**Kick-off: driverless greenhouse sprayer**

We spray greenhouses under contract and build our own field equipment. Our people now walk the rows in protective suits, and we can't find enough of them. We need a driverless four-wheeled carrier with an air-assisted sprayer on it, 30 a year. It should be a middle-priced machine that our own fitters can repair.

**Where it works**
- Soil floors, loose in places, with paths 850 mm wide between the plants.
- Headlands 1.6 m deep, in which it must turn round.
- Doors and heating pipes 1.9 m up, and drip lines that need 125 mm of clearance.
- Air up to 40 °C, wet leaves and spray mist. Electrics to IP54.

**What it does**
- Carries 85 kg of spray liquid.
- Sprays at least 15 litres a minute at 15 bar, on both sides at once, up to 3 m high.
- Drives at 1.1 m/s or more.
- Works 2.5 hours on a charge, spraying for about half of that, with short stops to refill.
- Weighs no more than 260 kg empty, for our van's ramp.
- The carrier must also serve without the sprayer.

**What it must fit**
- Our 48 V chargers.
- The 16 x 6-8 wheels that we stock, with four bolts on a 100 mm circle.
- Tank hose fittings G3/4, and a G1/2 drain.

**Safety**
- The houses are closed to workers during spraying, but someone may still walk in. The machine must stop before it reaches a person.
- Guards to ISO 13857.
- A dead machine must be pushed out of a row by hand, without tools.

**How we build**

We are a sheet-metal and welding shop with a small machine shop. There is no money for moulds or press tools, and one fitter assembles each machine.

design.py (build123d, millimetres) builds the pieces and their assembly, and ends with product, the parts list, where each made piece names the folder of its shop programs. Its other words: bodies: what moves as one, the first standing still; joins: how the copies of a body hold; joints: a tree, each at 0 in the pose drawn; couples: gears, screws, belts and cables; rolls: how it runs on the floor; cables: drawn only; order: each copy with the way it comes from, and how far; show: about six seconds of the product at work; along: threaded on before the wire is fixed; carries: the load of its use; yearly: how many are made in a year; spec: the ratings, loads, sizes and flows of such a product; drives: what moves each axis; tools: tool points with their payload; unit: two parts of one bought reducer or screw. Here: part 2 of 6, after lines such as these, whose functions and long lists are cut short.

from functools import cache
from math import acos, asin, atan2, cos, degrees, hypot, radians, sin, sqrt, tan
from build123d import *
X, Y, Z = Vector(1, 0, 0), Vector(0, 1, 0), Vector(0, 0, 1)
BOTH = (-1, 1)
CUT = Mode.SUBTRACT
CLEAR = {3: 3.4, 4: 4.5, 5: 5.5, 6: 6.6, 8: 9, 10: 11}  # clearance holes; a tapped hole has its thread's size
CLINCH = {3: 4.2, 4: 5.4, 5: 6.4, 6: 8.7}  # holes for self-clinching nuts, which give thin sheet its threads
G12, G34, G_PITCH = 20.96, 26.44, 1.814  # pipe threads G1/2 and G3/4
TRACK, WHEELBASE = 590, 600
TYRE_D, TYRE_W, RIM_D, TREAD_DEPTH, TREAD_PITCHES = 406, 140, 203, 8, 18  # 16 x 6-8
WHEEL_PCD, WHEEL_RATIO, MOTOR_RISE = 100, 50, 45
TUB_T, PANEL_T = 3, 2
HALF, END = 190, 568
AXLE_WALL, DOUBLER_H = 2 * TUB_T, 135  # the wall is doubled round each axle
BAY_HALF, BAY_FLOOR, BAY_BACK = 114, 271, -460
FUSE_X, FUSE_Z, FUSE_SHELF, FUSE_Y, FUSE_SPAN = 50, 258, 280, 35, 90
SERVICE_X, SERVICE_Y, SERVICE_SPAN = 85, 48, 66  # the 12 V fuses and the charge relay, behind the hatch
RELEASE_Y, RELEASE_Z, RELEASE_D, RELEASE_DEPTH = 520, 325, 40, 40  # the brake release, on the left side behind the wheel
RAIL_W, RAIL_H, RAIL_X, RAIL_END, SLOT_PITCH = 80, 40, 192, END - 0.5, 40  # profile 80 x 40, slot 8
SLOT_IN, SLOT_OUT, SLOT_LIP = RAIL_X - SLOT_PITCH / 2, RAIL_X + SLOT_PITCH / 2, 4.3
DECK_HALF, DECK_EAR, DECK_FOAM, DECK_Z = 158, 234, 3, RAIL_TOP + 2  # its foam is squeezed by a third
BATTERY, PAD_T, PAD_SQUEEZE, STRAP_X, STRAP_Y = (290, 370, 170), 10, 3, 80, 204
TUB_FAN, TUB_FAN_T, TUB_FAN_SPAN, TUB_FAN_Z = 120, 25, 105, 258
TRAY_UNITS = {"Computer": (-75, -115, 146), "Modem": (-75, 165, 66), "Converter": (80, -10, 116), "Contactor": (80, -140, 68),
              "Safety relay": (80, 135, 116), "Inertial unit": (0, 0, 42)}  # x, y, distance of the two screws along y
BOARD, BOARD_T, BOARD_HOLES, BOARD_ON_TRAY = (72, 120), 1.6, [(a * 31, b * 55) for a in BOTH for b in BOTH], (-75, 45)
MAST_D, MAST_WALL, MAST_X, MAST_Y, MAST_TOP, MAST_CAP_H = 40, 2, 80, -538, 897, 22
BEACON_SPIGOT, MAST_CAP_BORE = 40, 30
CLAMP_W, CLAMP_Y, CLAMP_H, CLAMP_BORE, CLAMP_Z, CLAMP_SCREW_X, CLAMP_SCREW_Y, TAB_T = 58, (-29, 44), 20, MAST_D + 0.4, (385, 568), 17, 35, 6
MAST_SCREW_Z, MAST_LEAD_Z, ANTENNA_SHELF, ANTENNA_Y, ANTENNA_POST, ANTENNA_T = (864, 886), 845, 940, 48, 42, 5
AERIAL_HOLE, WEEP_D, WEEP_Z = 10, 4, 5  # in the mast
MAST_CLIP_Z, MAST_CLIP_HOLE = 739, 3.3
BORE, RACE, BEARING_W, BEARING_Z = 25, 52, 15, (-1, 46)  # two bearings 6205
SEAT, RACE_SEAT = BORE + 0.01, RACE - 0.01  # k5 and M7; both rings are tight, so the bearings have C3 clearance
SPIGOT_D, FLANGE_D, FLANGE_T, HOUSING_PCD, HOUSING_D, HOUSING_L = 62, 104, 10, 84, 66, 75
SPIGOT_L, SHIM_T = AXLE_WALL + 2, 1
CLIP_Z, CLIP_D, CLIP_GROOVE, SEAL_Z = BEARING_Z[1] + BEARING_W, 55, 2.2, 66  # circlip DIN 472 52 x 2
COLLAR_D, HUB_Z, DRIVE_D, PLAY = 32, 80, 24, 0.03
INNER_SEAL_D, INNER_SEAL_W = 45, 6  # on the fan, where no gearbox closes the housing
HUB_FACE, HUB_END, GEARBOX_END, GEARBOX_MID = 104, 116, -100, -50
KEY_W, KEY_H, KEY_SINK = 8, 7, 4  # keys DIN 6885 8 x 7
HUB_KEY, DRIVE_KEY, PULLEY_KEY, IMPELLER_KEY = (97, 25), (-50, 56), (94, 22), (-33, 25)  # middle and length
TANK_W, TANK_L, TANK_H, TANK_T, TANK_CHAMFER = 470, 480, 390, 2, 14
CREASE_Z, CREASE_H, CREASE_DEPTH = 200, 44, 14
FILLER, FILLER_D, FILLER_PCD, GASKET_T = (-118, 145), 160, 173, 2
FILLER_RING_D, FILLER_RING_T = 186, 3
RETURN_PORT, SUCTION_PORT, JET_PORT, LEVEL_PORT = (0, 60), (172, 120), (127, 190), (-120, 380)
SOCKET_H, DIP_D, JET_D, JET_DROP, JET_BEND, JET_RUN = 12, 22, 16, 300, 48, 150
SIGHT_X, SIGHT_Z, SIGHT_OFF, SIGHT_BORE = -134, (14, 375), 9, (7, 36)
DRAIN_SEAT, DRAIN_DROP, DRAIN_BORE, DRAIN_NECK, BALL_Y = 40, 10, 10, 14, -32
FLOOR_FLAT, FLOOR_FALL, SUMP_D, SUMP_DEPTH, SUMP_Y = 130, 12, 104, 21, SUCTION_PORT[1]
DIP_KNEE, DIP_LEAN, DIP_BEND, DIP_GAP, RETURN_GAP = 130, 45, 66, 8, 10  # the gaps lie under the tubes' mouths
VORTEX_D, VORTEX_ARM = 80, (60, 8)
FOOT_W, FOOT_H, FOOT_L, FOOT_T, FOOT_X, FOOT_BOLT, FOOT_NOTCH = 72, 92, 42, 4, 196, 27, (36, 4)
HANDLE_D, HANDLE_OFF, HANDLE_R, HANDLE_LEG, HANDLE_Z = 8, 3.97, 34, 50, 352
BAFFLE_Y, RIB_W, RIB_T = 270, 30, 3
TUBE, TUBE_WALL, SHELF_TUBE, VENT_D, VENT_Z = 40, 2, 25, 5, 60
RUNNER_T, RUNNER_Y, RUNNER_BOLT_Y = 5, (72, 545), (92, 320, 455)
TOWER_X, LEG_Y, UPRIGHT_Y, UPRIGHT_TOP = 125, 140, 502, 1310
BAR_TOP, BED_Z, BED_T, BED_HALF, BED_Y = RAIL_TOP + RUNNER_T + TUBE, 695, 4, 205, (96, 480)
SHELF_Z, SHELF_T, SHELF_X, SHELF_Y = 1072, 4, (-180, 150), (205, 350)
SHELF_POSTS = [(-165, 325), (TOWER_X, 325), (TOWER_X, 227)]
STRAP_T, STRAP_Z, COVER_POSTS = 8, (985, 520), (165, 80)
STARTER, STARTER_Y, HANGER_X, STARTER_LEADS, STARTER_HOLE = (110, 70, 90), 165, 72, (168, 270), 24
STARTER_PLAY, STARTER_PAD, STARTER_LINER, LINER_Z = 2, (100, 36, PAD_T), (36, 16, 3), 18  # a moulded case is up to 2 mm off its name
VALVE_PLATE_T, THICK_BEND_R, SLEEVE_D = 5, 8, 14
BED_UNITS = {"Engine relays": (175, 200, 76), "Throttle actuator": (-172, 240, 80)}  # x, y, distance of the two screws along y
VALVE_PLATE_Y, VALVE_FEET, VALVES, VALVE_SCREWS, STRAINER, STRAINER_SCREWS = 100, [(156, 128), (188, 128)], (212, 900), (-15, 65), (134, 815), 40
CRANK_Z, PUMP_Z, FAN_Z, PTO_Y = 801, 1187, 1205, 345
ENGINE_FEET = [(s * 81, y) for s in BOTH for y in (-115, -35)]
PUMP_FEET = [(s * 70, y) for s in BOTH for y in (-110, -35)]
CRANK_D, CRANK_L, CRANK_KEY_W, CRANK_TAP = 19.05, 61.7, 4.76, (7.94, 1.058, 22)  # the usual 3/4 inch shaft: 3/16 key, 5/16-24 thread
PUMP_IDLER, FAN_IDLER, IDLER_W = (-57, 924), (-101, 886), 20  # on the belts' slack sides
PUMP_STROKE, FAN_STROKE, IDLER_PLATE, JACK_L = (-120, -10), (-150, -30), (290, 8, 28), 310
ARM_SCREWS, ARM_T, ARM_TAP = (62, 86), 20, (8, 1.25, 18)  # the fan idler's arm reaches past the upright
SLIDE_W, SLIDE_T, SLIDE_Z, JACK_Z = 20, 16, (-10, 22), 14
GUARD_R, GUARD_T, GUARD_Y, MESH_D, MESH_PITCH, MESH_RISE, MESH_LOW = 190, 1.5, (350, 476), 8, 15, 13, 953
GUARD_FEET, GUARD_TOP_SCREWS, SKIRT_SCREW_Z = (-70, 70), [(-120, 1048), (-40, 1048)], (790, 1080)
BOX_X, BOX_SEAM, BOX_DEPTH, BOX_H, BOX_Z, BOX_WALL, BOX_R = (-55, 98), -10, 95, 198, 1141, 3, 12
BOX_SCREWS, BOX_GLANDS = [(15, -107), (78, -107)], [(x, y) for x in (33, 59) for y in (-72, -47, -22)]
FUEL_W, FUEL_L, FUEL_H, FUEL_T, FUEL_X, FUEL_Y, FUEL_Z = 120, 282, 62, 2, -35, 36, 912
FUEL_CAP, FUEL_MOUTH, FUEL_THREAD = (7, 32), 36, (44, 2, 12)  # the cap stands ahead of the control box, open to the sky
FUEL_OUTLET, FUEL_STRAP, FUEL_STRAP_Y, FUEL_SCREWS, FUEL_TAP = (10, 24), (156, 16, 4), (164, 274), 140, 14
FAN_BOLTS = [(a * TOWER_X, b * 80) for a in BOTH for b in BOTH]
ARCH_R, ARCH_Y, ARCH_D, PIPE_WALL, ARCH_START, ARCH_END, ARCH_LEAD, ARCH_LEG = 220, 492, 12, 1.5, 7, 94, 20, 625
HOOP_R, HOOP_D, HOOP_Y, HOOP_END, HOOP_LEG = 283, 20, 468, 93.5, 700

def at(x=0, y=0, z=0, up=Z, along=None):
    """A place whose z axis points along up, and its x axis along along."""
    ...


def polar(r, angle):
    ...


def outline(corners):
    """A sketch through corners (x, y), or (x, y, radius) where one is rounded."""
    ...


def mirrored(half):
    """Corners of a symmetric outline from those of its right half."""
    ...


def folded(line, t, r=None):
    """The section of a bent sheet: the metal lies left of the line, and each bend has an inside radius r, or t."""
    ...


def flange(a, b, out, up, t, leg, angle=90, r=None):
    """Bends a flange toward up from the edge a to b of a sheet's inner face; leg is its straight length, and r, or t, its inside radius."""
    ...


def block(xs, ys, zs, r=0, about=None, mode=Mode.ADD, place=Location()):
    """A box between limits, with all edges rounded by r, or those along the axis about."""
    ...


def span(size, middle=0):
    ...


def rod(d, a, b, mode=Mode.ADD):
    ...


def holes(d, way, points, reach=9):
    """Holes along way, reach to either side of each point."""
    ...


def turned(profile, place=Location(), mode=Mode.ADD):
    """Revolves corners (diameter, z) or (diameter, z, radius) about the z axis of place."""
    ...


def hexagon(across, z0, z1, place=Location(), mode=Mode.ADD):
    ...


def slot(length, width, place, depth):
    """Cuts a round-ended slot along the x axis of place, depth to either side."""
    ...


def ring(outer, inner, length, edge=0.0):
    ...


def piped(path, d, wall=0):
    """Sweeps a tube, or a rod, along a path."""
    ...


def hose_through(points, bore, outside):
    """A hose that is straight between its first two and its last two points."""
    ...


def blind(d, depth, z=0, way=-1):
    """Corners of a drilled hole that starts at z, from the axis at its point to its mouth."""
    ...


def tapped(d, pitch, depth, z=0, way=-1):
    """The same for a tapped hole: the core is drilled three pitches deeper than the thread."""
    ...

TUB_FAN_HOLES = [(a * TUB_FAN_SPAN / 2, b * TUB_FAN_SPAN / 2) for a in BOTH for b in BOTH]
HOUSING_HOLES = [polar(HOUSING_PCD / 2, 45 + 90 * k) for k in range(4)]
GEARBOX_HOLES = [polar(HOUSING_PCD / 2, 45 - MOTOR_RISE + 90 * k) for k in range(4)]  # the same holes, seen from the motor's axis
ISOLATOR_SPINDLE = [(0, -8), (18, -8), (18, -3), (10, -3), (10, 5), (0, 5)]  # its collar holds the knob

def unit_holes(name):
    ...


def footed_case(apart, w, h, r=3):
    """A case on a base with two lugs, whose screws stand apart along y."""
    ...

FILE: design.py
def finned(apart, w, h):
    for k in range(int(w // 10) - 1):
        block(span(5, 10 * (k + 1) - w / 2), span(apart), (h - 9, h), mode=CUT)


@cache
def make_computer():
    apart = TRAY_UNITS["Computer"][2]
    with BuildPart() as case:
        footed_case(apart, 110, 50)
        finned(apart, 110, 50)
        for y in (-45, -20, 5, 30, 55):
            block((55, 59), span(15, y), (20, 34))
        for s in BOTH:  # a radar's port at each end
            block(span(15, -s * 40), (s * (apart / 2 - 7), s * (apart / 2 - 3)), (26, 40))
    return case.part


@cache
def make_modem():
    with BuildPart() as case:
        footed_case(TRAY_UNITS["Modem"][2], 84, 26)
        block((42, 46), span(15), (8, 22))
    return case.part


@cache
def make_converter():
    apart = TRAY_UNITS["Converter"][2]
    with BuildPart() as case:
        footed_case(apart, 70, 36)
        finned(apart, 70, 36)
        block((-41, -35), span(70), (10, 26))
    return case.part


@cache
def make_contactor():
    with BuildPart() as case:
        footed_case(TRAY_UNITS["Contactor"][2], 54, 36, 26)
        for s in BOTH:
            rod(12, (0, s * 13, 36), (0, s * 13, 48))
    return case.part


@cache
def make_safety_relay():
    apart = TRAY_UNITS["Safety relay"][2]
    with BuildPart() as case:
        footed_case(apart, 46, 55)
        block((-29, -23), span(apart - 24), (28, 46))
    return case.part


@cache
def make_inertial_unit():
    with BuildPart() as case:
        footed_case(TRAY_UNITS["Inertial unit"][2], 26, 13)
    return case.part


@cache
def make_fuse():
    with BuildPart() as case:
        footed_case(FUSE_SPAN, 30, 28)
    return case.part


@cache
def make_fuse_block():
    with BuildPart() as case:
        footed_case(SERVICE_SPAN, 44, 22)
        for k in range(6):
            block(span(19), span(4, 7.6 * k - 19), (22, 32))
    return case.part


@cache
def make_charge_relay():
    with BuildPart() as case:
        footed_case(SERVICE_SPAN, 40, 30)
    return case.part


RELEASE_H = 12
RELEASE_SPINDLE = [(d, z + RELEASE_H - 5) for d, z in ISOLATOR_SPINDLE]


@cache
def make_release_base():
    """It stands through the side plate on a seal of its own. Its cam draws the four brakes' pull cables, and stops past centre."""
    with BuildPart() as case:
        block(span(RELEASE_D + 10), span(SERVICE_SPAN + 12), (0, 3), 8, Axis.Z)
        rod(RELEASE_D, (0, 0, -RELEASE_DEPTH), (0, 0, RELEASE_H))
        turned(RELEASE_SPINDLE, mode=CUT)
        holes(CLEAR[4], Z, [(0, y) for y in span(SERVICE_SPAN)])
    return case.part


@cache
def make_release_lever():
    with BuildPart() as lever:
        turned(RELEASE_SPINDLE)
        rod(24, (0, 0, RELEASE_H), (0, 0, RELEASE_H + 14))
        block((0, 60), span(10), (RELEASE_H + 3, RELEASE_H + 14), 3)
    return lever.part


@cache
def make_tub_fan():
    """It stirs the shut-in air past the battery and the computer to the tub's walls. Its rotor is left out"""
    with BuildPart() as fan:
        block(span(TUB_FAN), span(TUB_FAN), (0, TUB_FAN_T), 6, Axis.Z)
        Hole(TUB_FAN / 2 - 2.5)
        rod(44, (0, 0, 0), (0, 0, TUB_FAN_T))
        for angle in (0, 90):
            block(span(TUB_FAN - 2), span(4), (0, 3), place=Rot(0, 0, angle))
        holes(CLEAR[4], Z, TUB_FAN_HOLES, TUB_FAN_T)
    return fan.part


@cache
def make_io_board():
    with BuildPart() as board:
        with BuildSketch():
            RectangleRounded(*BOARD, 3)
            with Locations(*BOARD_HOLES):
                Circle(1.6, mode=CUT)
        extrude(amount=BOARD_T)
    return board.part


# ---------------------------------------------------------------- mast


MAST_L, MAST_BORE = MAST_TOP - MAST_CAP_H - BAY_FLOOR, MAST_D - 2 * MAST_WALL


@cache
def make_mast():
    with BuildPart() as mast:
        add(ring(MAST_D, MAST_BORE, MAST_L))
        holes(CLEAR[4], Y, [(0, 0, MAST_SCREW_Z[0] - BAY_FLOOR)], MAST_D)
        holes(AERIAL_HOLE, X, [(MAST_D / 2, 0, MAST_LEAD_Z - BAY_FLOOR)])
        holes(MAST_CLIP_HOLE, Y, [(0, -MAST_D / 2, MAST_CLIP_Z - BAY_FLOOR)])
        holes(WEEP_D, Y, [(0, MAST_D / 2, WEEP_Z)])
    return mast.part


MAST_CAP_OUTSIDE = [(MAST_BORE - 1.3, -BEACON_SPIGOT), (MAST_BORE - 0.3, 0.5 - BEACON_SPIGOT), (MAST_BORE - 0.3, -MAST_CAP_H),
                    (MAST_D - 2, -MAST_CAP_H), (MAST_D, 1 - MAST_CAP_H), (MAST_D, 0)]


@cache
def make_mast_cap():
    """It sits in the mast's top, and takes the beacon's stem."""
    with BuildPart() as cap:
        turned([(MAST_CAP_BORE, -BEACON_SPIGOT), *MAST_CAP_OUTSIDE, (MAST_CAP_BORE, 0)])
        holes(CLEAR[4], Y, [(0, 0, z - MAST_TOP) for z in MAST_SCREW_Z], MAST_D)
    return cap.part


@cache
def make_mast_clamp():
    with BuildPart() as clamp:
        with BuildSketch():
            with Locations((0, sum(CLAMP_Y) / 2)):
                RectangleRounded(CLAMP_W, CLAMP_Y[1] - CLAMP_Y[0], 5)
            Circle(CLAMP_BORE / 2, mode=CUT)
            with Locations(*[(s * CLAMP_SCREW_X, CLAMP_SCREW_Y) for s in BOTH]):
                Circle(CLEAR[5] / 2, mode=CUT)
        extrude(amount=CLAMP_H)
        holes(6, Y, [(0, -24, CLAMP_H / 2)], 6)
    return clamp.part


@cache
def make_mast_tab(right=25):
    """In the bay it reaches the side wall too."""
    front, back = CLAMP_SCREW_Y - 9, BAY_BACK - MAST_Y
    with BuildPart() as tab:
        extrude(outline([(right, front, 4), (right, back, 3), (-25, back, 3), (-25, front, 4)]), -TAB_T)
        holes(5, Z, [(s * CLAMP_SCREW_X, CLAMP_SCREW_Y) for s in BOTH])
    return tab.part


LENS_COLLAR = [(30, 38), (30, 35), (34, 35), (34, 31), (0, 31)]  # it holds the lens in its base


@cache
def make_beacon_base():
    d = MAST_CAP_BORE - 0.3
    with BuildPart() as base:
        turned([(0, -BEACON_SPIGOT), (d - 2, -BEACON_SPIGOT), (d, 1 - BEACON_SPIGOT), (d, 0), (40, 0), (40, 38), *LENS_COLLAR])
        holes(CLEAR[4], Y, [(0, 0, z - MAST_TOP) for z in MAST_SCREW_Z], MAST_D)
    return base.part


@cache
def make_beacon_lens():
    with BuildPart() as lens:
        turned([*LENS_COLLAR[::-1], (40, 38), (40, 62, 19.5), (0, 62)])
    return lens.part


@cache
def make_antenna_bracket():
    """It lies on the back of the mast; z = 0 is its shelf."""
    back = MAST_D / 2
    with BuildPart() as bracket:
        line = [(ANTENNA_Y + 14, 0), (back, 0), (back, MAST_SCREW_Z[0] - ANTENNA_SHELF - 10)]
        extrude(Plane.YZ * folded(line, ANTENNA_T, THICK_BEND_R), MAST_D / 2, both=True)
        holes(4, Y, [(0, back, z - ANTENNA_SHELF) for z in MAST_SCREW_Z])
        holes(CLEAR[6], Z, [(0, ANTENNA_Y, 0)])
    return bracket.part


ANTENNA_THREAD = (15.88, 2.309, 16)  # 5/8-11 survey thread: diameter, pitch, length
ANTENNA_POST_OUTSIDE = [(20, 0), (20, ANTENNA_POST), (12.6, ANTENNA_POST), (12.6, ANTENNA_POST + 4), (ANTENNA_THREAD[0], ANTENNA_POST + 4),
                        (ANTENNA_THREAD[0], ANTENNA_POST + ANTENNA_THREAD[2] - 1.5), (ANTENNA_THREAD[0] - 3, ANTENNA_POST + ANTENNA_THREAD[2])]


@cache
def make_antenna_post():
    with BuildPart() as post:
        turned([*tapped(6, 1, 14, 0, 1), *ANTENNA_POST_OUTSIDE, (0, ANTENNA_POST_OUTSIDE[-1][1])])
    return post.part


@cache
def make_antenna_base():
    with BuildPart() as base:
        turned([(ANTENNA_THREAD[0], 0), (40, 0), (48, 14), (100, 22), (118, 26), (0, 26), (0, 19), (ANTENNA_THREAD[0], 19)])
    return base.part


@cache
def make_antenna_dome():
    with BuildPart() as dome:
        with BuildSketch(Plane.XZ):
            with BuildLine():
                Polyline((0, 50), (0, 26), (61, 26), (61, 31))
                Spline((61, 31), (40, 44), (0, 50), tangents=[(-0.5, 1), (-1, 0)])
            make_face()
        revolve(axis=Axis.Z)
    return dome.part


# ---------------------------------------------------------------- bearing cartridge and wheel; z runs outward along the axle

HOUSING_OUTSIDE = [(SPIGOT_D - 1.1, -SPIGOT_L), (SPIGOT_D - 0.1, 0.5 - SPIGOT_L),
                   (SPIGOT_D - 0.1, 0), (FLANGE_D, 0), (FLANGE_D, FLANGE_T), (HOUSING_D, FLANGE_T),
                   (HOUSING_D, HOUSING_L - 1), (HOUSING_D - 2, HOUSING_L)]
HOUSING_BORE = [(RACE + 2, HOUSING_L), (RACE_SEAT, HOUSING_L - 1), (RACE_SEAT, BEARING_Z[0]),
                (INNER_SEAL_D, BEARING_Z[0]), (INNER_SEAL_D, -SPIGOT_L)]


@cache
def make_bearing_housing():
    with BuildPart() as housing:
        turned(HOUSING_OUTSIDE + HOUSING_BORE)
        rod(CLIP_D, (0, 0, CLIP_Z), (0, 0, CLIP_Z + CLIP_GROOVE), CUT)
        holes(CLEAR[8], Z, HOUSING_HOLES, FLANGE_T)
    return housing.part


@cache
def make_inner_ring():
    return ring(33.6, BORE, BEARING_W)


@cache
def make_outer_ring():
    return ring(RACE, 34, BEARING_W, 0.3)


SPACER_L = BEARING_Z[1] - BEARING_Z[0] - BEARING_W
OUTER_SPACER, INNER_SPACER = (RACE - 0.2, 46, SPACER_L), (COLLAR_D, BORE + 0.2, SPACER_L)
FAN_COLLAR, END_WASHER = (COLLAR_D, DRIVE_D, 12), (32, 8.5, 5)


@cache
def make_outer_spacer():
    return ring(*OUTER_SPACER, 0.3)


@cache
def make_inner_spacer():
    return ring(*INNER_SPACER, 0.3)


@cache
def make_end_washer():
    return ring(*END_WASHER, 0.3)


@cache
def make_shim():
    """Chosen at fitting, so that the end screw doesn't pull on the gearbox's own bearings."""
    return ring(COLLAR_D, DRIVE_D + 0.1, SHIM_T)


@cache
def make_circlip():
    with BuildPart() as clip:
        add(ring(CLIP_D, 47, 2))
        block((0, CLIP_D), span(12), (0, 2), mode=CUT)
    return clip.part


@cache
def make_shaft_seal(outer=RACE, width=7):
    with BuildPart() as seal:
        turned([(COLLAR_D, 0), (37, 0), (37, 4), (outer - 4, 4), (outer - 4, 0), (outer, 0), (outer, width), (COLLAR_D, width)])
    return seal.part


def shaft_outside(inner_end, outer_end):
    """From the driven end over the bearing seat and the seal's collar to the hub seat."""
    drive, seat = DRIVE_D - PLAY, BORE - PLAY
    return [(drive - 2, inner_end), (drive, inner_end + 1), (drive, 0), (SEAT, 1),
            (SEAT, CLIP_Z), (COLLAR_D - 2, CLIP_Z), (COLLAR_D, CLIP_Z + 2), (COLLAR_D, HUB_Z),
            (seat, HUB_Z), (seat, outer_end - 1), (seat - 2, outer_end)]


def keyseat(d, middle, length, width=KEY_W, sink=KEY_SINK):
    slot(length, width, at(d / 2, 0, middle, X, Z), sink)


def keyway(d, z0, z1, width=KEY_W, height=KEY_H - KEY_SINK):
    block((0, d / 2 + height + 0.3), span(width), (z0, z1), mode=CUT)


AXLE_INNER, AXLE_THREAD, END_TAP = GEARBOX_END + 3, (HUB_END + 2, HUB_END + 28), (8, 1.25, 22)
AXLE_OUTSIDE = [*shaft_outside(AXLE_INNER, HUB_END - 2), (13, HUB_END - 2), (13, AXLE_THREAD[0]),
                (16, AXLE_THREAD[0]), (16, AXLE_THREAD[1] - 1.5), (13, AXLE_THREAD[1])]


@cache
def make_axle():
    with BuildPart() as axle:
        turned([*tapped(*END_TAP, AXLE_INNER, 1), *AXLE_OUTSIDE, (0, AXLE_THREAD[1])])
        keyseat(BORE, *HUB_KEY)
        keyseat(DRIVE_D, *DRIVE_KEY)
    return axle.part


HUB_OUTSIDE = [(74, 70), (76, 71), (76, HUB_FACE - 11), (124, HUB_FACE - 11), (124, HUB_FACE), (60, HUB_FACE), (60, HUB_END - 1), (58, HUB_END)]
HUB_BORE = [(BORE, HUB_END), (BORE, HUB_Z + 0.5), (BORE + 1, HUB_Z), (HOUSING_D + 2, HUB_Z), (HOUSING_D + 2, 70)]  # the skirt keeps twine from the seal
WHEEL_HOLES = [polar(WHEEL_PCD / 2, 45 + 90 * k) for k in range(4)]


@cache
def make_hub():
    with BuildPart() as hub:
        turned(HUB_OUTSIDE + HUB_BORE)
        keyway(BORE, HUB_Z, HUB_END)
        holes(10, Z, [(x, y, HUB_FACE) for x, y in WHEEL_HOLES], 11)  # wheel face: 4 x M10 on 100
    return hub.part


@cache
def make_rim():
    disc = HUB_FACE - (TRACK / 2 - HALF)
    with BuildPart() as rim:
        outer = [(RIM_D - 24, 14), (RIM_D, 26), (RIM_D, 52), (RIM_D + 22, 52), (RIM_D + 26, 58)]
        inner = [(RIM_D + 21, 59), (RIM_D + 18, 54.5), (RIM_D - 5, 54.5), (RIM_D - 5, 27), (RIM_D - 29, 15)]
        back = [(d, -z) for d, z in (outer + inner)[::-1]]
        turned([(60.3, disc), (RIM_D - 29, disc), *back, *outer, *inner, (RIM_D - 29, disc + 4), (60.3, disc + 4)])
        holes(CLEAR[10], Z, WHEEL_HOLES)
    return rim.part


def tyre_section(grow):
    """The casing's section, or with grow the tread's, about the wheel's middle."""
    bead, crown, side = RIM_D / 2, TYRE_D / 2 - TREAD_DEPTH + grow, TYRE_W / 2 - 4 + grow / 2
    with BuildSketch(Plane.XZ) as section:
        with BuildLine():
            shoulder, heel = (crown - 27, side - 12), (bead + 12, 52 + grow)
            Polyline(heel, (bead, heel[1]), (bead, -heel[1]), (heel[0], -heel[1]))
            ThreePointArc(shoulder, (crown, 0), (shoulder[0], -shoulder[1]))
            for s in BOTH:
                ThreePointArc((heel[0], s * heel[1]), (bead + 45, s * side), (shoulder[0], s * shoulder[1]))
        make_face()
    return section.sketch


@cache
def make_tyre():
    crown_lug = [(-14, -2), (-5, -8), (4, 6), (22, 11), (24, 27), (9, 26), (-7, 13)]
    shoulder_lug = [(-22, 24), (-12, 24), (2, 37), (15, 39), (17, 75), (-13, 75), (-13, 47), (-24, 37)]
    pitch = 360 / TREAD_PITCHES
    with BuildPart() as tread:
        for s in BOTH:
            for corners in (crown_lug, shoulder_lug):
                extrude(Rot(0, 0, 180 + s * pitch / 4) * (Plane.YZ.offset(160) * outline([(u, s * v) for u, v in corners])), 48)
        revolve(tyre_section(TREAD_DEPTH), Axis.Z, mode=Mode.INTERSECT)
    with BuildPart() as tyre:
        revolve(tyre_section(0), Axis.Z)
        turned([(RIM_D - 2, -44), (300, -58, 30), (308, 0), (300, 58, 30), (RIM_D - 2, 44)], mode=CUT)
        add([lug.transformed(rotate=(0, 0, k * pitch)) for k in range(TREAD_PITCHES) for lug in tread.solids()])
    return tyre.part


# The gearmotor: x runs along the motor from the axle
MOTOR_AXIS = at(0, 0, GEARBOX_MID, X, Y)
NECK, MOTOR_END, BRAKE_END, ENCODER_END = 58, 153, 185, 200
RELEASE_R, RELEASE_ARMS = 64, (156, 174)


@cache
def make_gearbox():
    with BuildPart() as case:
        turned([(0, -SPIGOT_L - 0.5), (SPIGOT_D, -SPIGOT_L - 0.5), (SPIGOT_D, -AXLE_WALL),
                (98, -AXLE_WALL), (98, GEARBOX_END + 3, 8), (0, GEARBOX_END + 3)])
        block(span(80), span(80), (30, NECK), 12, Axis.Z, place=MOTOR_AXIS)
        rod(72, (0, 0, -22), (0, 0, -88), CUT)
        rod(33.2, (0, 0, 0), (0, 0, GEARBOX_END), CUT)
        rod(14.2, (0, 0, GEARBOX_MID), (NECK, 0, GEARBOX_MID), CUT)
        holes(8, Z, [(x, y, -AXLE_WALL) for x, y in GEARBOX_HOLES], 16)
    return case.part


@cache
def make_gearbox_output():
    face = BEARING_Z[0] - SHIM_T
    with BuildPart() as shaft:
        turned([(DRIVE_D, face), (33, face), (33, -22.2), (70, -22.2), (70, -36), (33, -36), (33, GEARBOX_END), (DRIVE_D, GEARBOX_END)])
        keyway(DRIVE_D, GEARBOX_END, 0)
    return shaft.part


@cache
def make_wheel_motor():
    with BuildPart() as motor:
        block(span(84), span(84), (NECK, MOTOR_END), 20, Axis.Z, place=MOTOR_AXIS)
        block(span(36), (-54, -40), (100, 140), 3, place=MOTOR_AXIS)
        turned([(0, NECK), (14.2, NECK), (14.2, NECK + 12), (47, NECK + 12), (47, MOTOR_END - 12),
                (14.2, MOTOR_END - 12), (14.2, MOTOR_END), (0, MOTOR_END)], MOTOR_AXIS, CUT)
    return motor.part


@cache
def make_motor_rotor():
    with BuildPart() as rotor:
        turned([(0, 20), (20, 20), (26, 33), (14, 33), (14, NECK + 12.2), (46, NECK + 12.2),
                (46, MOTOR_END - 12.2), (14, MOTOR_END - 12.2), (14, BRAKE_END - 14), (56, BRAKE_END - 14),
                (56, BRAKE_END - 9), (8, BRAKE_END - 9), (8, ENCODER_END - 4), (0, ENCODER_END - 4)], MOTOR_AXIS)
    return rotor.part


@cache
def make_motor_brake():
    """With the anchor and the lever of its hand release."""
    with BuildPart() as brake:
        turned([(14.4, MOTOR_END), (76, MOTOR_END), (76, BRAKE_END, 3), (8.4, BRAKE_END), (8.4, BRAKE_END - 8.8),
                (58, BRAKE_END - 8.8), (58, BRAKE_END - 14.2), (14.4, BRAKE_END - 14.2)], MOTOR_AXIS)
        for z in RELEASE_ARMS:
            block(span(12), (-RELEASE_R - 6, -36), span(4, z), place=MOTOR_AXIS)
    return brake.part


@cache
def make_motor_encoder():
    with BuildPart() as encoder:
        turned([(8.4, BRAKE_END), (44, BRAKE_END), (44, ENCODER_END, 3), (0, ENCODER_END), (0, ENCODER_END - 3), (8.4, ENCODER_END - 3)], MOTOR_AXIS)
    return encoder.part


# ---------------------------------------------------------------- tank


def tank_line(inset=0.0):
    w, h, c = TANK_W / 2 - inset, TANK_H - inset, TANK_CHAMFER - inset * (2 - sqrt(2))
    return [(w, 0), (w, h - c), (w - c, h), (c - w, h), (-w, h - c), (-w, 0)]


FILLER_HOLES = [polar(FILLER_PCD / 2, 60 * k) for k in range(6)]
TANK_PORTS = [RETURN_PORT, SUCTION_PORT, JET_PORT, LEVEL_PORT]


@cache
def make_tank_shell():
    with BuildPart() as shell:
        extrude(Plane.XZ * folded(tank_line(), TANK_T), -TANK_L)
        holes(FILLER_D, Z, [(*FILLER, TANK_H)])
        holes(CLEAR[4], Z, [(FILLER[0] + x, FILLER[1] + y, TANK_H) for x, y in FILLER_HOLES])
        holes(DIP_D + 0.2, Z, [(*port, TANK_H) for port in (RETURN_PORT, SUCTION_PORT, LEVEL_PORT)])
        holes(JET_D + 0.2, Z, [(*JET_PORT, TANK_H)])
    return shell.part


def tank_end():
    """An end wall with its stiffening crease, cut to sit inside the shell."""
    line = [(0, TANK_H), (0, CREASE_Z + CREASE_H / 2), (CREASE_DEPTH, CREASE_Z), (0, CREASE_Z - CREASE_H / 2), (0, 0)]
    extrude(Plane.YZ * folded(line, TANK_T), TANK_W / 2, both=True)
    room = [(*c, TANK_T * (0 < k < 5)) for k, c in enumerate(tank_line(TANK_T))]
    extrude(Plane.XZ * outline(room), 30, both=True, mode=Mode.INTERSECT)


@cache
def make_tank_front():
    with BuildPart() as wall:
        tank_end()
        holes(6, Y, [(SIGHT_X, 0, z) for z in SIGHT_Z])
    return wall.part


@cache
def make_tank_back():
    with BuildPart() as wall:
        tank_end()
    return wall.part


@cache
def make_tank_floor():
    """It falls from both sides to a gutter, which holds the sump."""
    w, flat = TANK_W / 2 - TANK_T, FLOOR_FLAT / 2
    with BuildPart() as floor:
        section = folded([(-w, FLOOR_FALL), (-flat, 0), (flat, 0), (w, FLOOR_FALL)], TANK_T, 3 * TANK_T)
        extrude(Plane.XZ.offset(-TANK_T) * section, 2 * TANK_T - TANK_L)
        holes(SUMP_BORE, Z, [(0, SUMP_Y)])
    return floor.part


SUMP_BORE = SUMP_D - 2 * TANK_T


@cache
def make_sump():
    with BuildPart() as sump:
        add(ring(SUMP_D, SUMP_BORE, SUMP_DEPTH))
        holes(DRAIN_NECK + 0.2, Y, [(0, -SUMP_D / 2, SUMP_DEPTH - DRAIN_DROP)])
    return sump.part


@cache
def make_sump_floor():
    with BuildPart() as disc:
        rod(SUMP_BORE - 0.2, (0, 0, 0), (0, 0, TANK_T))
    return disc.part


@cache
def make_vortex_plate():
    """It roofs the sump, so that the dip tube draws no air, and holds that tube's end."""
    reach, width = VORTEX_ARM
    with BuildPart() as plate:
        with BuildSketch():
            Circle(VORTEX_D / 2)
            with PolarLocations(reach / 2, 3, 90):
                RectangleRounded(reach, width, 2)
            Circle(DIP_D / 2 + 0.1, mode=CUT)
        extrude(amount=TANK_T)
    return plate.part


@cache
def make_baffle():
    w = TANK_W / 2 - TANK_T
    with BuildPart() as baffle:
        extrude(outline(mirrored([(w, 30, 2), (w, 270, 2)])), TANK_T)
        holes(110, Z, [(x, 150) for x in (-145, 0, 145)])
    return baffle.part


@cache
def make_tank_rib():
    """Lies inside the front wall, behind the mast's tab."""
    w = TANK_W / 2 - TANK_T
    with BuildPart() as rib:
        extrude(outline(mirrored([(w, TANK_T, 4), (w, TANK_T + RIB_W, 2)])), RIB_T / 2, both=True)
    return rib.part

@cache
def make_tank_foot():
    with BuildPart() as foot:
        extrude(Plane.YZ * folded([(-FOOT_L, 0), (0, 0), (0, FOOT_H)], FOOT_T), FOOT_W / 2, both=True)
        for s in BOTH:
            slot(CLEAR[8] + 2 * (FOOT_X - RAIL_X), CLEAR[8], at(s * SLOT_PITCH / 2, -FOOT_BOLT), FOOT_T)
        block(span(FOOT_NOTCH[0]), (-FOOT_T, 0), span(2 * FOOT_NOTCH[1], FOOT_H), 3, Axis.Y, CUT)
    return foot.part


@cache
def make_tank_handle():
    with BuildPart() as handle:
        with BuildLine(Plane.XZ) as path:
            Line((-HANDLE_R, 0), (-HANDLE_R, HANDLE_LEG))
            ThreePointArc((-HANDLE_R, HANDLE_LEG), (0, HANDLE_LEG + HANDLE_R), (HANDLE_R, HANDLE_LEG))
            Line((HANDLE_R, HANDLE_LEG), (HANDLE_R, 0))
        piped(path.wire(), HANDLE_D)
    return handle.part


TANK_SOCKET = (35, G34, SOCKET_H)  # G3/4 inside


@cache
def make_tank_socket():
    return ring(*TANK_SOCKET)


DIP_DROP, DIP_REACH, RETURN_L = TANK_H + SUMP_DEPTH - TANK_T - DIP_GAP, SUCTION_PORT[0], TANK_H - TANK_T - RETURN_GAP
DIP_PATH = [(0, 0), (0, -DIP_KNEE), (-DIP_REACH, -DIP_KNEE - DIP_REACH / tan(radians(DIP_LEAN))), (-DIP_REACH, -DIP_DROP)]


@cache
def make_dip_tube():
    """From the suction port into the sump."""
    with BuildPart() as tube:
        with BuildLine(Plane.XZ) as path:
            FilletPolyline(*DIP_PATH, radius=DIP_BEND)
        piped(path.wire(), DIP_D, PIPE_WALL)
    return tube.part


@cache
def make_return_tube():
    """It leads the surplus to the floor, where it beats no air into the liquid."""
    return ring(DIP_D, DIP_D - 2 * PIPE_WALL, RETURN_L)


@cache
def make_jet_tube():
    with BuildPart() as tube:
        with BuildLine(Plane.XZ) as path:
            FilletPolyline((0, 0), (0, -JET_DROP - JET_BEND), (-JET_BEND - JET_RUN, -JET_DROP - JET_BEND), radius=JET_BEND)
        piped(path.wire(), JET_D, PIPE_WALL)
    return tube.part


@cache
def make_jet():
    with BuildPart() as jet:
        turned([(4, -6), (10, -6), (10, 0), (11, 0), (11, 12), (7, 16), (2, 16), (2, 10), (4, 8)])
        hexagon(13, 0, 6)
        rod(4, (0, 0, 0), (0, 0, 6), CUT)
    return jet.part


SIGHT_OUTSIDE = [(19, -10), (20, -9.5), (20, 10), (11, 10), (11, 30), (10, 32)]


@cache
def make_sight_nipple():
    """Its flat, on +x, is welded over a hole in the tank's front."""
    with BuildPart() as nipple:
        turned([(0, -10), *SIGHT_OUTSIDE, *blind(*SIGHT_BORE, 32)[::-1]])
        block((SIGHT_OFF, 20), span(20), span(20), mode=CUT)
        rod(6, (0, 0, 0), (SIGHT_OFF, 0, 0), CUT)
    return nipple.part


@cache
def make_sight_tube():
    return ring(15, 11, SIGHT_Z[1] - SIGHT_Z[0] - 24)


DRAIN_START = SUMP_BORE / 2 - SUMP_Y - 1
DRAIN_OUTSIDE = [(DRAIN_NECK - 1, DRAIN_START), (DRAIN_NECK, DRAIN_START + 0.5), (DRAIN_NECK, -DRAIN_SEAT), (24, -DRAIN_SEAT), (25, 0.5 - DRAIN_SEAT),
                 (25, 3), (18, 3), (18, 6.5), (G12, 6.5), (G12, 16.5), (G12 - 3, 18)]


@cache
def make_drain_spud():
    """z runs forward from the tank's front. The flat, on +x, is welded under the floor, and the neck from inside the sump. Thread G1/2."""
    with BuildPart() as spud:
        turned([(DRAIN_BORE, DRAIN_START), *DRAIN_OUTSIDE, (DRAIN_BORE, DRAIN_OUTSIDE[-1][1])])
        block((DRAIN_DROP, 20), span(25), (-DRAIN_SEAT, 3), mode=CUT)
    return spud.part


@cache
def make_drain_valve():
    """z runs along the flow from the ball's middle; the stem stands along +x."""
    inlet = BALL_Y + 6
    with BuildPart() as valve:
        turned([(0, inlet), (24, inlet), (24, -13), (28, -11), (28, 11), (24, 13), (24, 22), (14, 22), (14, 48), (0, 48)])
        for z0, z1 in ((inlet, -14), (14, 22)):
            hexagon(25, z0, z1)
        rod(14, (0, 0, 0), (19, 0, 0))
        rod(G12, (0, 0, inlet), (0, 0, inlet + 13), CUT)
        Hole(5)
        add(Solid.make_sphere(10.05), mode=CUT)
        rod(7.1, (0, 0, 0), (19, 0, 0), CUT)
    return valve.part


@cache
def make_drain_ball():
    with BuildPart() as ball:
        Sphere(10)
        rod(7, (0, 0, 0), (24, 0, 0))
        hexagon(10, 24, 28, at(up=X))  # the nut that holds the lever
        holes(10, Y, [(0, 0, 0)], 12)
    return ball.part


@cache
def make_drain_lever():
    with BuildPart() as lever:
        side = [(19.2, -9), (19.2, 12), (30, 27), (28, 82, 2), (36, 82, 2), (38, 25, 4), (24, 8), (24, -9)]
        extrude(outline(side), 7, both=True)
        rod(7, (19, 0, 0), (24, 0, 0), CUT)
    return lever.part


DRAIN_HOSE = [(0, 0, 0), (0, -25, 0), (-10, -62, -12), (-38, -91, -29), (-76, -101, -36), (-118, -90, -26),
              (-146, -56, 0), (-148, -8, 2), (-124, 52, -1), (-105, 110, -2), (-105, 130, -2)]


@cache
def make_drain_hose():
    """From the valve's barb round the bay, with its free end stowed under the tank; it starts toward -y."""
    return hose_through(DRAIN_HOSE, 14, 20)


@cache
def make_filler_gasket():
    with BuildPart() as gasket:
        add(ring(196, FILLER_D, GASKET_T))
        holes(CLEAR[4], Z, FILLER_HOLES)
    return gasket.part


@cache
def make_filler_ring():
    """Welded under the tank's top, it gives the neck's screws their threads."""
    with BuildPart() as backing:
        add(ring(FILLER_RING_D, FILLER_D, FILLER_RING_T))
        holes(4, Z, FILLER_HOLES)
    return backing.part


LID_THREAD, LID_PITCH, LID_Z, LID_DEPTH = 186, 3, 24, 16


@cache
def make_filler_neck():
    with BuildPart() as neck:
        turned([(FILLER_D - 8, 0), (196, 0), (202, LID_Z), (LID_THREAD, LID_Z), (LID_THREAD, 4), (FILLER_D - 8, 4)])
        holes(CLEAR[4], Z, FILLER_HOLES)
    return neck.part


@cache
def make_filler_basket():
    with BuildPart() as basket:
        turned([(0, -120), (130, -120), (FILLER_D - 9, 0), (FILLER_D + 2, 0), (FILLER_D + 2, 2), (FILLER_D - 12, 2), (127, -118.5), (0, -118.5)])
        for k in range(8):
            block((20, 58), span(5), (-121, -118), mode=CUT, place=Rot(0, 0, 45 * k))
    return basket.part


@cache
def make_filler_lid():
    with BuildPart() as lid:
        turned([(0, -LID_DEPTH), (LID_THREAD, -LID_DEPTH), (LID_THREAD, 0), (228, 0), (228, 5, 2), (150, 9), (0, 9)])
        extrude(Plane.XZ * outline(mirrored([(20, 8), (16, 35, 4)])), 55, both=True)
    return lid.part


SUCTION_ELBOW, RETURN_ELBOW, JET_ELBOW = (34, 30, 46, 25), (26, 32, 34, 19), (21, 24, 28, 14)  # body, rise, run, bore of the hose
INLET_ELBOW, FUEL_ELBOW = (12, 16, 20, 10, 10), (10, 12, 16, 6, 10)  # the same, and the thread
BARB_L = 22


@cache
def make_elbow(body, rise, run, hose, thread=G34):
    """Hose elbow with a male thread below z = 0; its barb points along +x."""
    with BuildPart() as elbow:
        with BuildLine(Plane.XZ) as path:
            FilletPolyline((0, 0), (0, rise), (run, rise), radius=0.6 * body)
        piped(path.wire(), body)
        rod(thread, (0, 0, -0.4 * thread - 2 * (thread < 12)), (0, 0, 0))
        hexagon(max(body + 1, thread + 4), 0, 6)
        hexagon(body + 1, run - 9, run, at(0, 0, rise, X))
        rod(hose, (run, 0, rise), (run + BARB_L, 0, rise))
        with BuildLine(Plane.XZ) as way:
            FilletPolyline((0, -12), (0, rise), (run + BARB_L + 1, rise), radius=0.6 * body)
        sweep(Plane.XY.offset(-12) * Face(Wire.make_circle(0.36 * hose)), way.wire(), mode=CUT)
    return elbow.part


@cache
def make_level_sensor():
    with BuildPart() as sensor:
        turned([(0, -10), (G34, -10), (G34, 0), (34, 0), (34, 12, 3), (0, 12)])
    return sensor.part


# ---------------------------------------------------------------- tower

BEARER_Z = BED_Z - BED_T - TUBE / 2
TOWER_TUBES = {"Cross bar": (TUBE, 2 * (RAIL_X + RAIL_W / 2)), "Leg": (TUBE, BEARER_Z - TUBE / 2 - BAR_TOP), "Upright": (TUBE, UPRIGHT_TOP - BAR_TOP),
               "Bearer": (TUBE, UPRIGHT_Y - LEG_Y), "Shelf post": (SHELF_TUBE, SHELF_Z - SHELF_T - BED_Z)}  # across, long


def square_tube(name):
    across, length = TOWER_TUBES[name]
    with BuildSketch() as section:
        RectangleRounded(across, across, 2 * TUBE_WALL)
        RectangleRounded(across - 2 * TUBE_WALL, across - 2 * TUBE_WALL, TUBE_WALL, mode=CUT)
    extrude(section.sketch, length)


@cache
def make_tower_tube(name):
    with BuildPart() as tube:
        square_tube(name)
        holes(VENT_D, X, [(TOWER_TUBES[name][0] / 2, 0, VENT_Z)], 4)
    return tube.part


PUMP_PLATE_Y, FAN_PLATE_Y = SHELF_POSTS[0][1] + SHELF_TUBE / 2, UPRIGHT_Y - TUBE / 2  # the faces that the idlers' plates are welded to
POST_JACK = (0, (SHELF_TUBE - SLIDE_T) / 2, PUMP_IDLER[1] + JACK_Z - BED_Z)
UPRIGHT_JACK = (0, (SLIDE_T - TUBE) / 2, FAN_IDLER[1] + JACK_Z - BAR_TOP)


@cache
def make_shelf_post():
    with BuildPart() as tube:
        square_tube("Shelf post")
        holes(CLEAR[6], X, [POST_JACK], SHELF_TUBE)
    return tube.part


@cache
def make_upright():
    with BuildPart() as tube:
        square_tube("Upright")
        holes(SLEEVE_D + 0.2, Y, [(0, 0, FAN_Z + z - BAR_TOP) for x, z in FAN_BOLTS if x > 0], TUBE)
        holes(CLEAR[6], X, [UPRIGHT_JACK], TUBE)
    return tube.part


SLEEVE_OUTSIDE = [(SLEEVE_D - 2, 0), (SLEEVE_D, 1), (SLEEVE_D, TUBE - 1), (SLEEVE_D - 2, TUBE)]


@cache
def make_crush_sleeve():
    """It takes a fan bolt's clamping force. Its chamfers are filled by the welds to both walls of an upright, which are dressed flush."""
    with BuildPart() as sleeve:
        turned([(CLEAR[8], 0), *SLEEVE_OUTSIDE, (CLEAR[8], TUBE)])
    return sleeve.part


@cache
def make_idler_plate(start, end):
    """About its middle, with a slot for screws from start to end. Both its ends are welded to the tower."""
    length, t, height = IDLER_PLATE
    with BuildPart() as plate:
        block(span(length), (0, t), span(height), 3, Axis.Y)
        slot(end - start + CLEAR[8], CLEAR[8], at((start + end) / 2, 0, 0, Y), t)
    return plate.part


PUMP_PLATE_X = (SHELF_POSTS[0][0] + SHELF_POSTS[1][0]) / 2
PUMP_SLOT, FAN_SLOT = [x - PUMP_PLATE_X for x in PUMP_STROKE], [x + offset for x, offset in zip(FAN_STROKE, ARM_SCREWS)]


@cache
def make_idler_slide(bore):
    """A jack screw, which turns in the tower's tubes, draws it along the plate; the idler's screw then clamps it."""
    with BuildPart() as slide:
        block(span(SLIDE_W), span(SLIDE_T), SLIDE_Z)
        holes(bore, Y, [(0, 0, 0)])
        holes(6, X, [(0, 0, JACK_Z)], SLIDE_W)
    return slide.part


@cache
def make_runner():
    with BuildPart() as runner:
        block((DECK_HALF + 4 - SLOT_OUT, RAIL_X + RAIL_W / 2 - SLOT_OUT), RUNNER_Y, (0, RUNNER_T), 4, Axis.Z)
        holes(CLEAR[8], Z, [(0, y) for y in RUNNER_BOLT_Y])
    return runner.part


GUARD_FOOT_Y = GUARD_Y[0] + 17


@cache
def make_engine_bed():
    with BuildPart() as bed:
        block(span(2 * BED_HALF), BED_Y, (-BED_T, 0), 8, Axis.Z)
        block(span(110), (215, 325), (-BED_T, 0), 15, Axis.Z, CUT)
        holes(CLEAR[8], Z, [(x, PTO_Y + y) for x, y in ENGINE_FEET])
        holes(CLINCH[6], Z, [*[(x, GUARD_FOOT_Y) for x in GUARD_FEET], *VALVE_FEET, *[(s * HANGER_X, STARTER_Y) for s in BOTH]])
        holes(CLINCH[4], Z, [p for name in BED_UNITS for p in unit_holes(name)])
        holes(STARTER_HOLE, Z, [STARTER_LEADS])
    return bed.part


@cache
def make_pump_shelf():
    t, (x0, x1), (y0, y1) = SHELF_T, SHELF_X, SHELF_Y
    with BuildPart() as shelf:
        block(SHELF_X, (y0 + 2 * t, y1 - 2 * t), (-t, 0))
        flange((-110, y0 + 2 * t, -t), (x1, y0 + 2 * t, -t), -Y, -Z, t, 56)
        flange((-140, y1 - 2 * t, -t), (-20, y1 - 2 * t, -t), Y, -Z, t, 28)
        holes(CLEAR[8], Z, [(x, PTO_Y + y) for x, y in PUMP_FEET])
        holes(CLINCH[5], Y, [(x, y0, BOX_Z + z - SHELF_Z) for x, z in BOX_SCREWS], 5)
        holes(CLINCH[6], Y, [(x, y1, z - SHELF_Z) for x, z in GUARD_TOP_SCREWS], 5)
    return shelf.part


def hoop_x(z):
    """Where a leg of the hoop stands at height z."""
    x, drop = HOOP_R * sin(radians(HOOP_END)), FAN_Z + HOOP_R * cos(radians(HOOP_END)) - z
    return x - drop * tan(radians(HOOP_END - 90))


@cache
def make_strap(k):
    with BuildPart() as strap:
        with BuildSketch():
            SlotCenterToCenter(2 * hoop_x(STRAP_Z[k]), 22)
        extrude(amount=STRAP_T)
        holes(CLEAR[6], Z, [(s * x, 0) for s in BOTH for x in (hoop_x(STRAP_Z[k]), COVER_POSTS[k])])
    return strap.part


@cache
def make_valve_plate():
    t, knee = VALVE_PLATE_T, VALVE_PLATE_T + THICK_BEND_R
    with BuildPart() as plate:
        corners = [(112, knee), (200, knee), (200, 150, 10), (236, 165, 5), (236, 290, 5), (190, 290, 5),
                   (160, 250, 10), (26, 250, 5), (26, 205, 5), (100, 190, 10), (100, 24, 5)]
        extrude(Plane.XZ * outline(corners), -t)
        flange((112, t, knee), (200, t, knee), -Z, Y, t, 26, r=THICK_BEND_R)
        holes(CLEAR[6], Z, [(x, y - VALVE_PLATE_Y, 0) for x, y in VALVE_FEET], 6)
        holes(CLEAR[6], Y, [*[(VALVES[0], 0, VALVES[1] + z - BED_Z) for z in VALVE_SCREWS],
                            *[(STRAINER[0] + s * STRAINER_SCREWS / 2, 0, STRAINER[1] - BED_Z) for s in BOTH]])
    return plate.part


@cache
def make_starter_battery():
    with BuildPart() as battery:
        block(span(STARTER[0]), span(STARTER[1]), (-STARTER[2], 0), 3)
        for s in BOTH:
            rod(10, (s * 40, STARTER[1] / 2, -25), (s * 40, STARTER[1] / 2 + 7, -25))
    return battery.part


@cache
def make_starter_pad(length, width, t):
    with BuildPart() as pad:
        with BuildSketch():
            RectangleRounded(length, width, 5)
        extrude(amount=t)
    return pad.part


HANGER_DEPTH = STARTER[2] + 2 * (PAD_T - PAD_SQUEEZE)


@cache
def make_battery_hanger():
    """It squeezes the battery between two pads of foam, and between a liner on each side."""
    t, side, lip, low = PANEL_T, STARTER[0] / 2 + STARTER_PLAY, STARTER[1] / 2 + STARTER_PLAY - PANEL_T, -HANGER_DEPTH
    with BuildPart() as hanger:
        line = [(HANGER_X + 10, 0), (side, 0), (side, low), (-side, low), (-side, 0), (-HANGER_X - 10, 0)]
        extrude(Plane.XZ * folded(line, t), 20, both=True)
        block(span(40), span(2 * lip), (low - t, low))
        for s in BOTH:
            flange((-20, s * lip, low), (20, s * lip, low), Y * s, Z, t, 24)
        holes(CLEAR[6], Z, [(s * HANGER_X, 0) for s in BOTH])
    return hanger.part


@cache
def make_engine_relays():
    with BuildPart() as case:
        footed_case(BED_UNITS["Engine relays"][2], 44, 40)
    return case.part


@cache
def make_throttle_actuator():
    """It pulls the governor's lever by a cable."""
    with BuildPart() as case:
        footed_case(BED_UNITS["Throttle actuator"][2], 40, 34, 8)
    return case.part


# ---------------------------------------------------------------- engine and pump, from the shaft's axis at its face; y runs rearward

CYLINDER = at(0, -90, 0, Vector(-cos(radians(25)), 0, sin(radians(25))), Y)
CRANK_SHOULDER, PUMP_SHAFT_L, CRANK_KEY, CRANK_KEY_SINK, PUMP_KEY = 4, 40, (35, 45), 2.7, (26, 22)
ALONG_Y = at(0, 0, 0, Y, Z)
LUG_TOP, FUEL_PUMP = FUEL_Z - FUEL_STRAP[2] - CRANK_Z, at(-120, -189, 115, -Y, Z)  # where the fuel pump's barb starts
LUG_HOLES = [(x, FUEL_Y + y - PTO_Y) for y in FUEL_STRAP_Y for x in span(FUEL_SCREWS, FUEL_X)]


@cache
def make_engine_block():
    foot = BED_Z - CRANK_Z
    with BuildPart() as engine:
        block((-88, 88), (-150, 0), (foot + 10, 88), 35, Axis.Y)
        block((-95, 95), (-130, -20), (foot, foot + 18), 6, Axis.Z)
        block(span(84), span(76), (60, 215), 12, Axis.Z, place=CYLINDER)
        for k in range(8):
            block(span(110), span(100), span(3, 105 + 12 * k), 12, Axis.Z, place=CYLINDER)
        block(span(70), span(62), (215, 238), 9, place=CYLINDER)
        block((-225, -150), (-235, -130), (124, 157), 6)  # carburettor and its levers
        for x in (-214, -166):
            block(span(14, x), (-249, -235), span(9, 142), 2, Axis.Y)
        block((-200, -160), (-150, -100), (90, 130))
        for y in FUEL_STRAP_Y:  # the lugs for a tank
            block(span(FUEL_STRAP[0], FUEL_X), span(10, FUEL_Y + y - PTO_Y), (80, LUG_TOP))
        block((-136, -104), (-189, -156), (101, 129), 8, Axis.Y)  # the fuel pump on its bracket
        block((-113, -104), (-170, -149), (101, LUG_TOP))
        barb(FUEL_PUMP, 6)
        rod(58, (62, -140, 78), (62, -20, 78))  # starter motor
        turned([(0, -141), (25.2, -141), (25.2, -120), (112, -120), (112, -50), (25.2, -50), (25.2, 0), (0, 0)], ALONG_Y, CUT)
        holes(8, Z, [(x, y, foot) for x, y in ENGINE_FEET], 16)
        holes(6, Z, [(x, y, LUG_TOP) for x, y in LUG_HOLES], FUEL_TAP)
    return engine.part


@cache
def make_engine_shroud():
    with BuildPart() as shroud:
        extrude(Plane.XZ.offset(150) * outline([(-136, 100, 14), (-136, 40, 20), (-90, -98, 50),
                                                (100, -98, 70), (100, 46, 30), (30, 46, 8), (20, 100, 8)]), 85)
        fillet(shroud.faces().sort_by(Axis.Y)[0].edges(), 7)
    return shroud.part


@cache
def make_recoil_starter():
    with BuildPart() as starter:
        turned([(0, -235), (156, -235), (140, -260, 6), (0, -260)], ALONG_Y)
        add([ALONG_Y * Rot(0, 0, 15 * k) * Solid.make_box(24, 5, 6, Plane((42, -2.5, -262))) for k in range(24)], mode=CUT)
    return starter.part


@cache
def make_fuel_tank():
    """Its top and sides. The engine comes without its own tall tank, for which the pump's shelf leaves no room."""
    w = FUEL_W / 2
    with BuildPart() as tank:
        extrude(Plane.XZ * folded([(w, 0), (w, FUEL_H), (-w, FUEL_H), (-w, 0)], FUEL_T), -FUEL_L)
        holes(FUEL_MOUTH, Z, [(*FUEL_CAP, FUEL_H)])
    return tank.part


@cache
def make_fuel_pan():
    """The tank's floor and ends, cut to sit inside its top and sides."""
    t, w, top = FUEL_T, FUEL_W / 2 - FUEL_T, FUEL_H - FUEL_T
    with BuildPart() as pan:
        extrude(Plane.YZ * folded([(0, top), (0, 0), (FUEL_L, 0), (FUEL_L, top)], t), w, both=True)
        extrude(Plane.XZ * outline(mirrored([(w, 0), (w, top, t)])), -FUEL_L, mode=Mode.INTERSECT)
        holes(CLEAR[10], Z, [FUEL_OUTLET])
    return pan.part


@cache
def make_fuel_strap():
    length, width, t = FUEL_STRAP
    with BuildPart() as strap:
        block(span(length), span(width), (-t, 0), 4, Axis.Z)
        holes(CLEAR[6], Z, [(x, 0) for x in span(FUEL_SCREWS)])
    return strap.part


FUEL_BOSS_D, FUEL_BOSS_L, FUEL_BOSS_TAP, FUEL_COLLAR = 18, 16, (10, 1, 8), 6


@cache
def make_fuel_boss():
    """Its thread keeps clear of the seam's heat."""
    d, pitch, depth = FUEL_BOSS_TAP
    with BuildPart() as boss:
        turned([(d - pitch, 0), (FUEL_BOSS_D, 0), (FUEL_BOSS_D, FUEL_BOSS_L), (d, FUEL_BOSS_L), (d, FUEL_BOSS_L - depth), (d - pitch, FUEL_BOSS_L - depth)])
    return boss.part


@cache
def make_fuel_neck():
    d, top = FUEL_THREAD[0], FUEL_COLLAR + FUEL_THREAD[2]
    with BuildPart() as neck:
        turned([(FUEL_MOUTH, 0), (d + 4, 0), (d + 4, FUEL_COLLAR - 2), (d, FUEL_COLLAR - 2), (d, top), (FUEL_MOUTH, top)])
    return neck.part


@cache
def make_fuel_cap():
    d, _, depth = FUEL_THREAD
    with BuildPart() as cap:
        turned([(0, depth), (d, depth), (d, 0), (70, 0), (64, depth + 2, 5), (0, depth + 4)])
    return cap.part


@cache
def make_muffler():
    """In its slotted heat guard, which the pressure hose passes nearly 100 mm off."""
    with BuildPart() as muffler:
        block((-243, -126), (-255, -110), (157, 247), 12)
        extrude(Plane.XZ.offset(170) * outline([(-240, 212), (-268, 222, 12), (-286, 254), (-258, 254), (-240, 244)]), 20, both=True)
        for x in range(-225, -140, 14):
            block(span(6, x), (-235, -130), (244, 248), mode=CUT)
    return muffler.part


@cache
def make_air_cleaner():
    with BuildPart() as cleaner:
        block((-255, -138), (-272, -172), (5, 124), 12)
        block((-257, -137), (-274, -170), (28, 33), 13, Axis.Z)
    return cleaner.part


def pto_shaft(start, shoulder, length, d, tap):
    """A shaft with a tapped end, beyond a 25 mm shoulder."""
    turned([(0, start), (25, start), (25, shoulder), (d - PLAY, shoulder), (d - PLAY, length), *tapped(*tap, length)[::-1]])


@cache
def make_crankshaft():
    with BuildPart() as shaft:
        pto_shaft(-140, CRANK_SHOULDER, CRANK_L, CRANK_D, CRANK_TAP)
        keyseat(CRANK_D, *CRANK_KEY, CRANK_KEY_W, CRANK_KEY_SINK)
        for z in (-119.8, -70.2):
            rod(104, (0, 0, z), (0, 0, z + 20))
    return shaft.part


PUMP_INLET = at(88, -100, 62, Vector(5, -3, -7).normalized(), Vector(7, 0, 5))
PUMP_OUTLET = at(-60, -100, 68, Vector(-6, -4, -6).normalized(), Vector(-1, 0, 1))


def barb(place, d, mode=Mode.ADD):
    """A hose barb from z = 0 of place, or the bore in it."""
    add(place * Solid.make_cylinder(d / 2 - 2.5 * (mode == CUT), BARB_L + 20, Plane((0, 0, -20))), mode=mode)
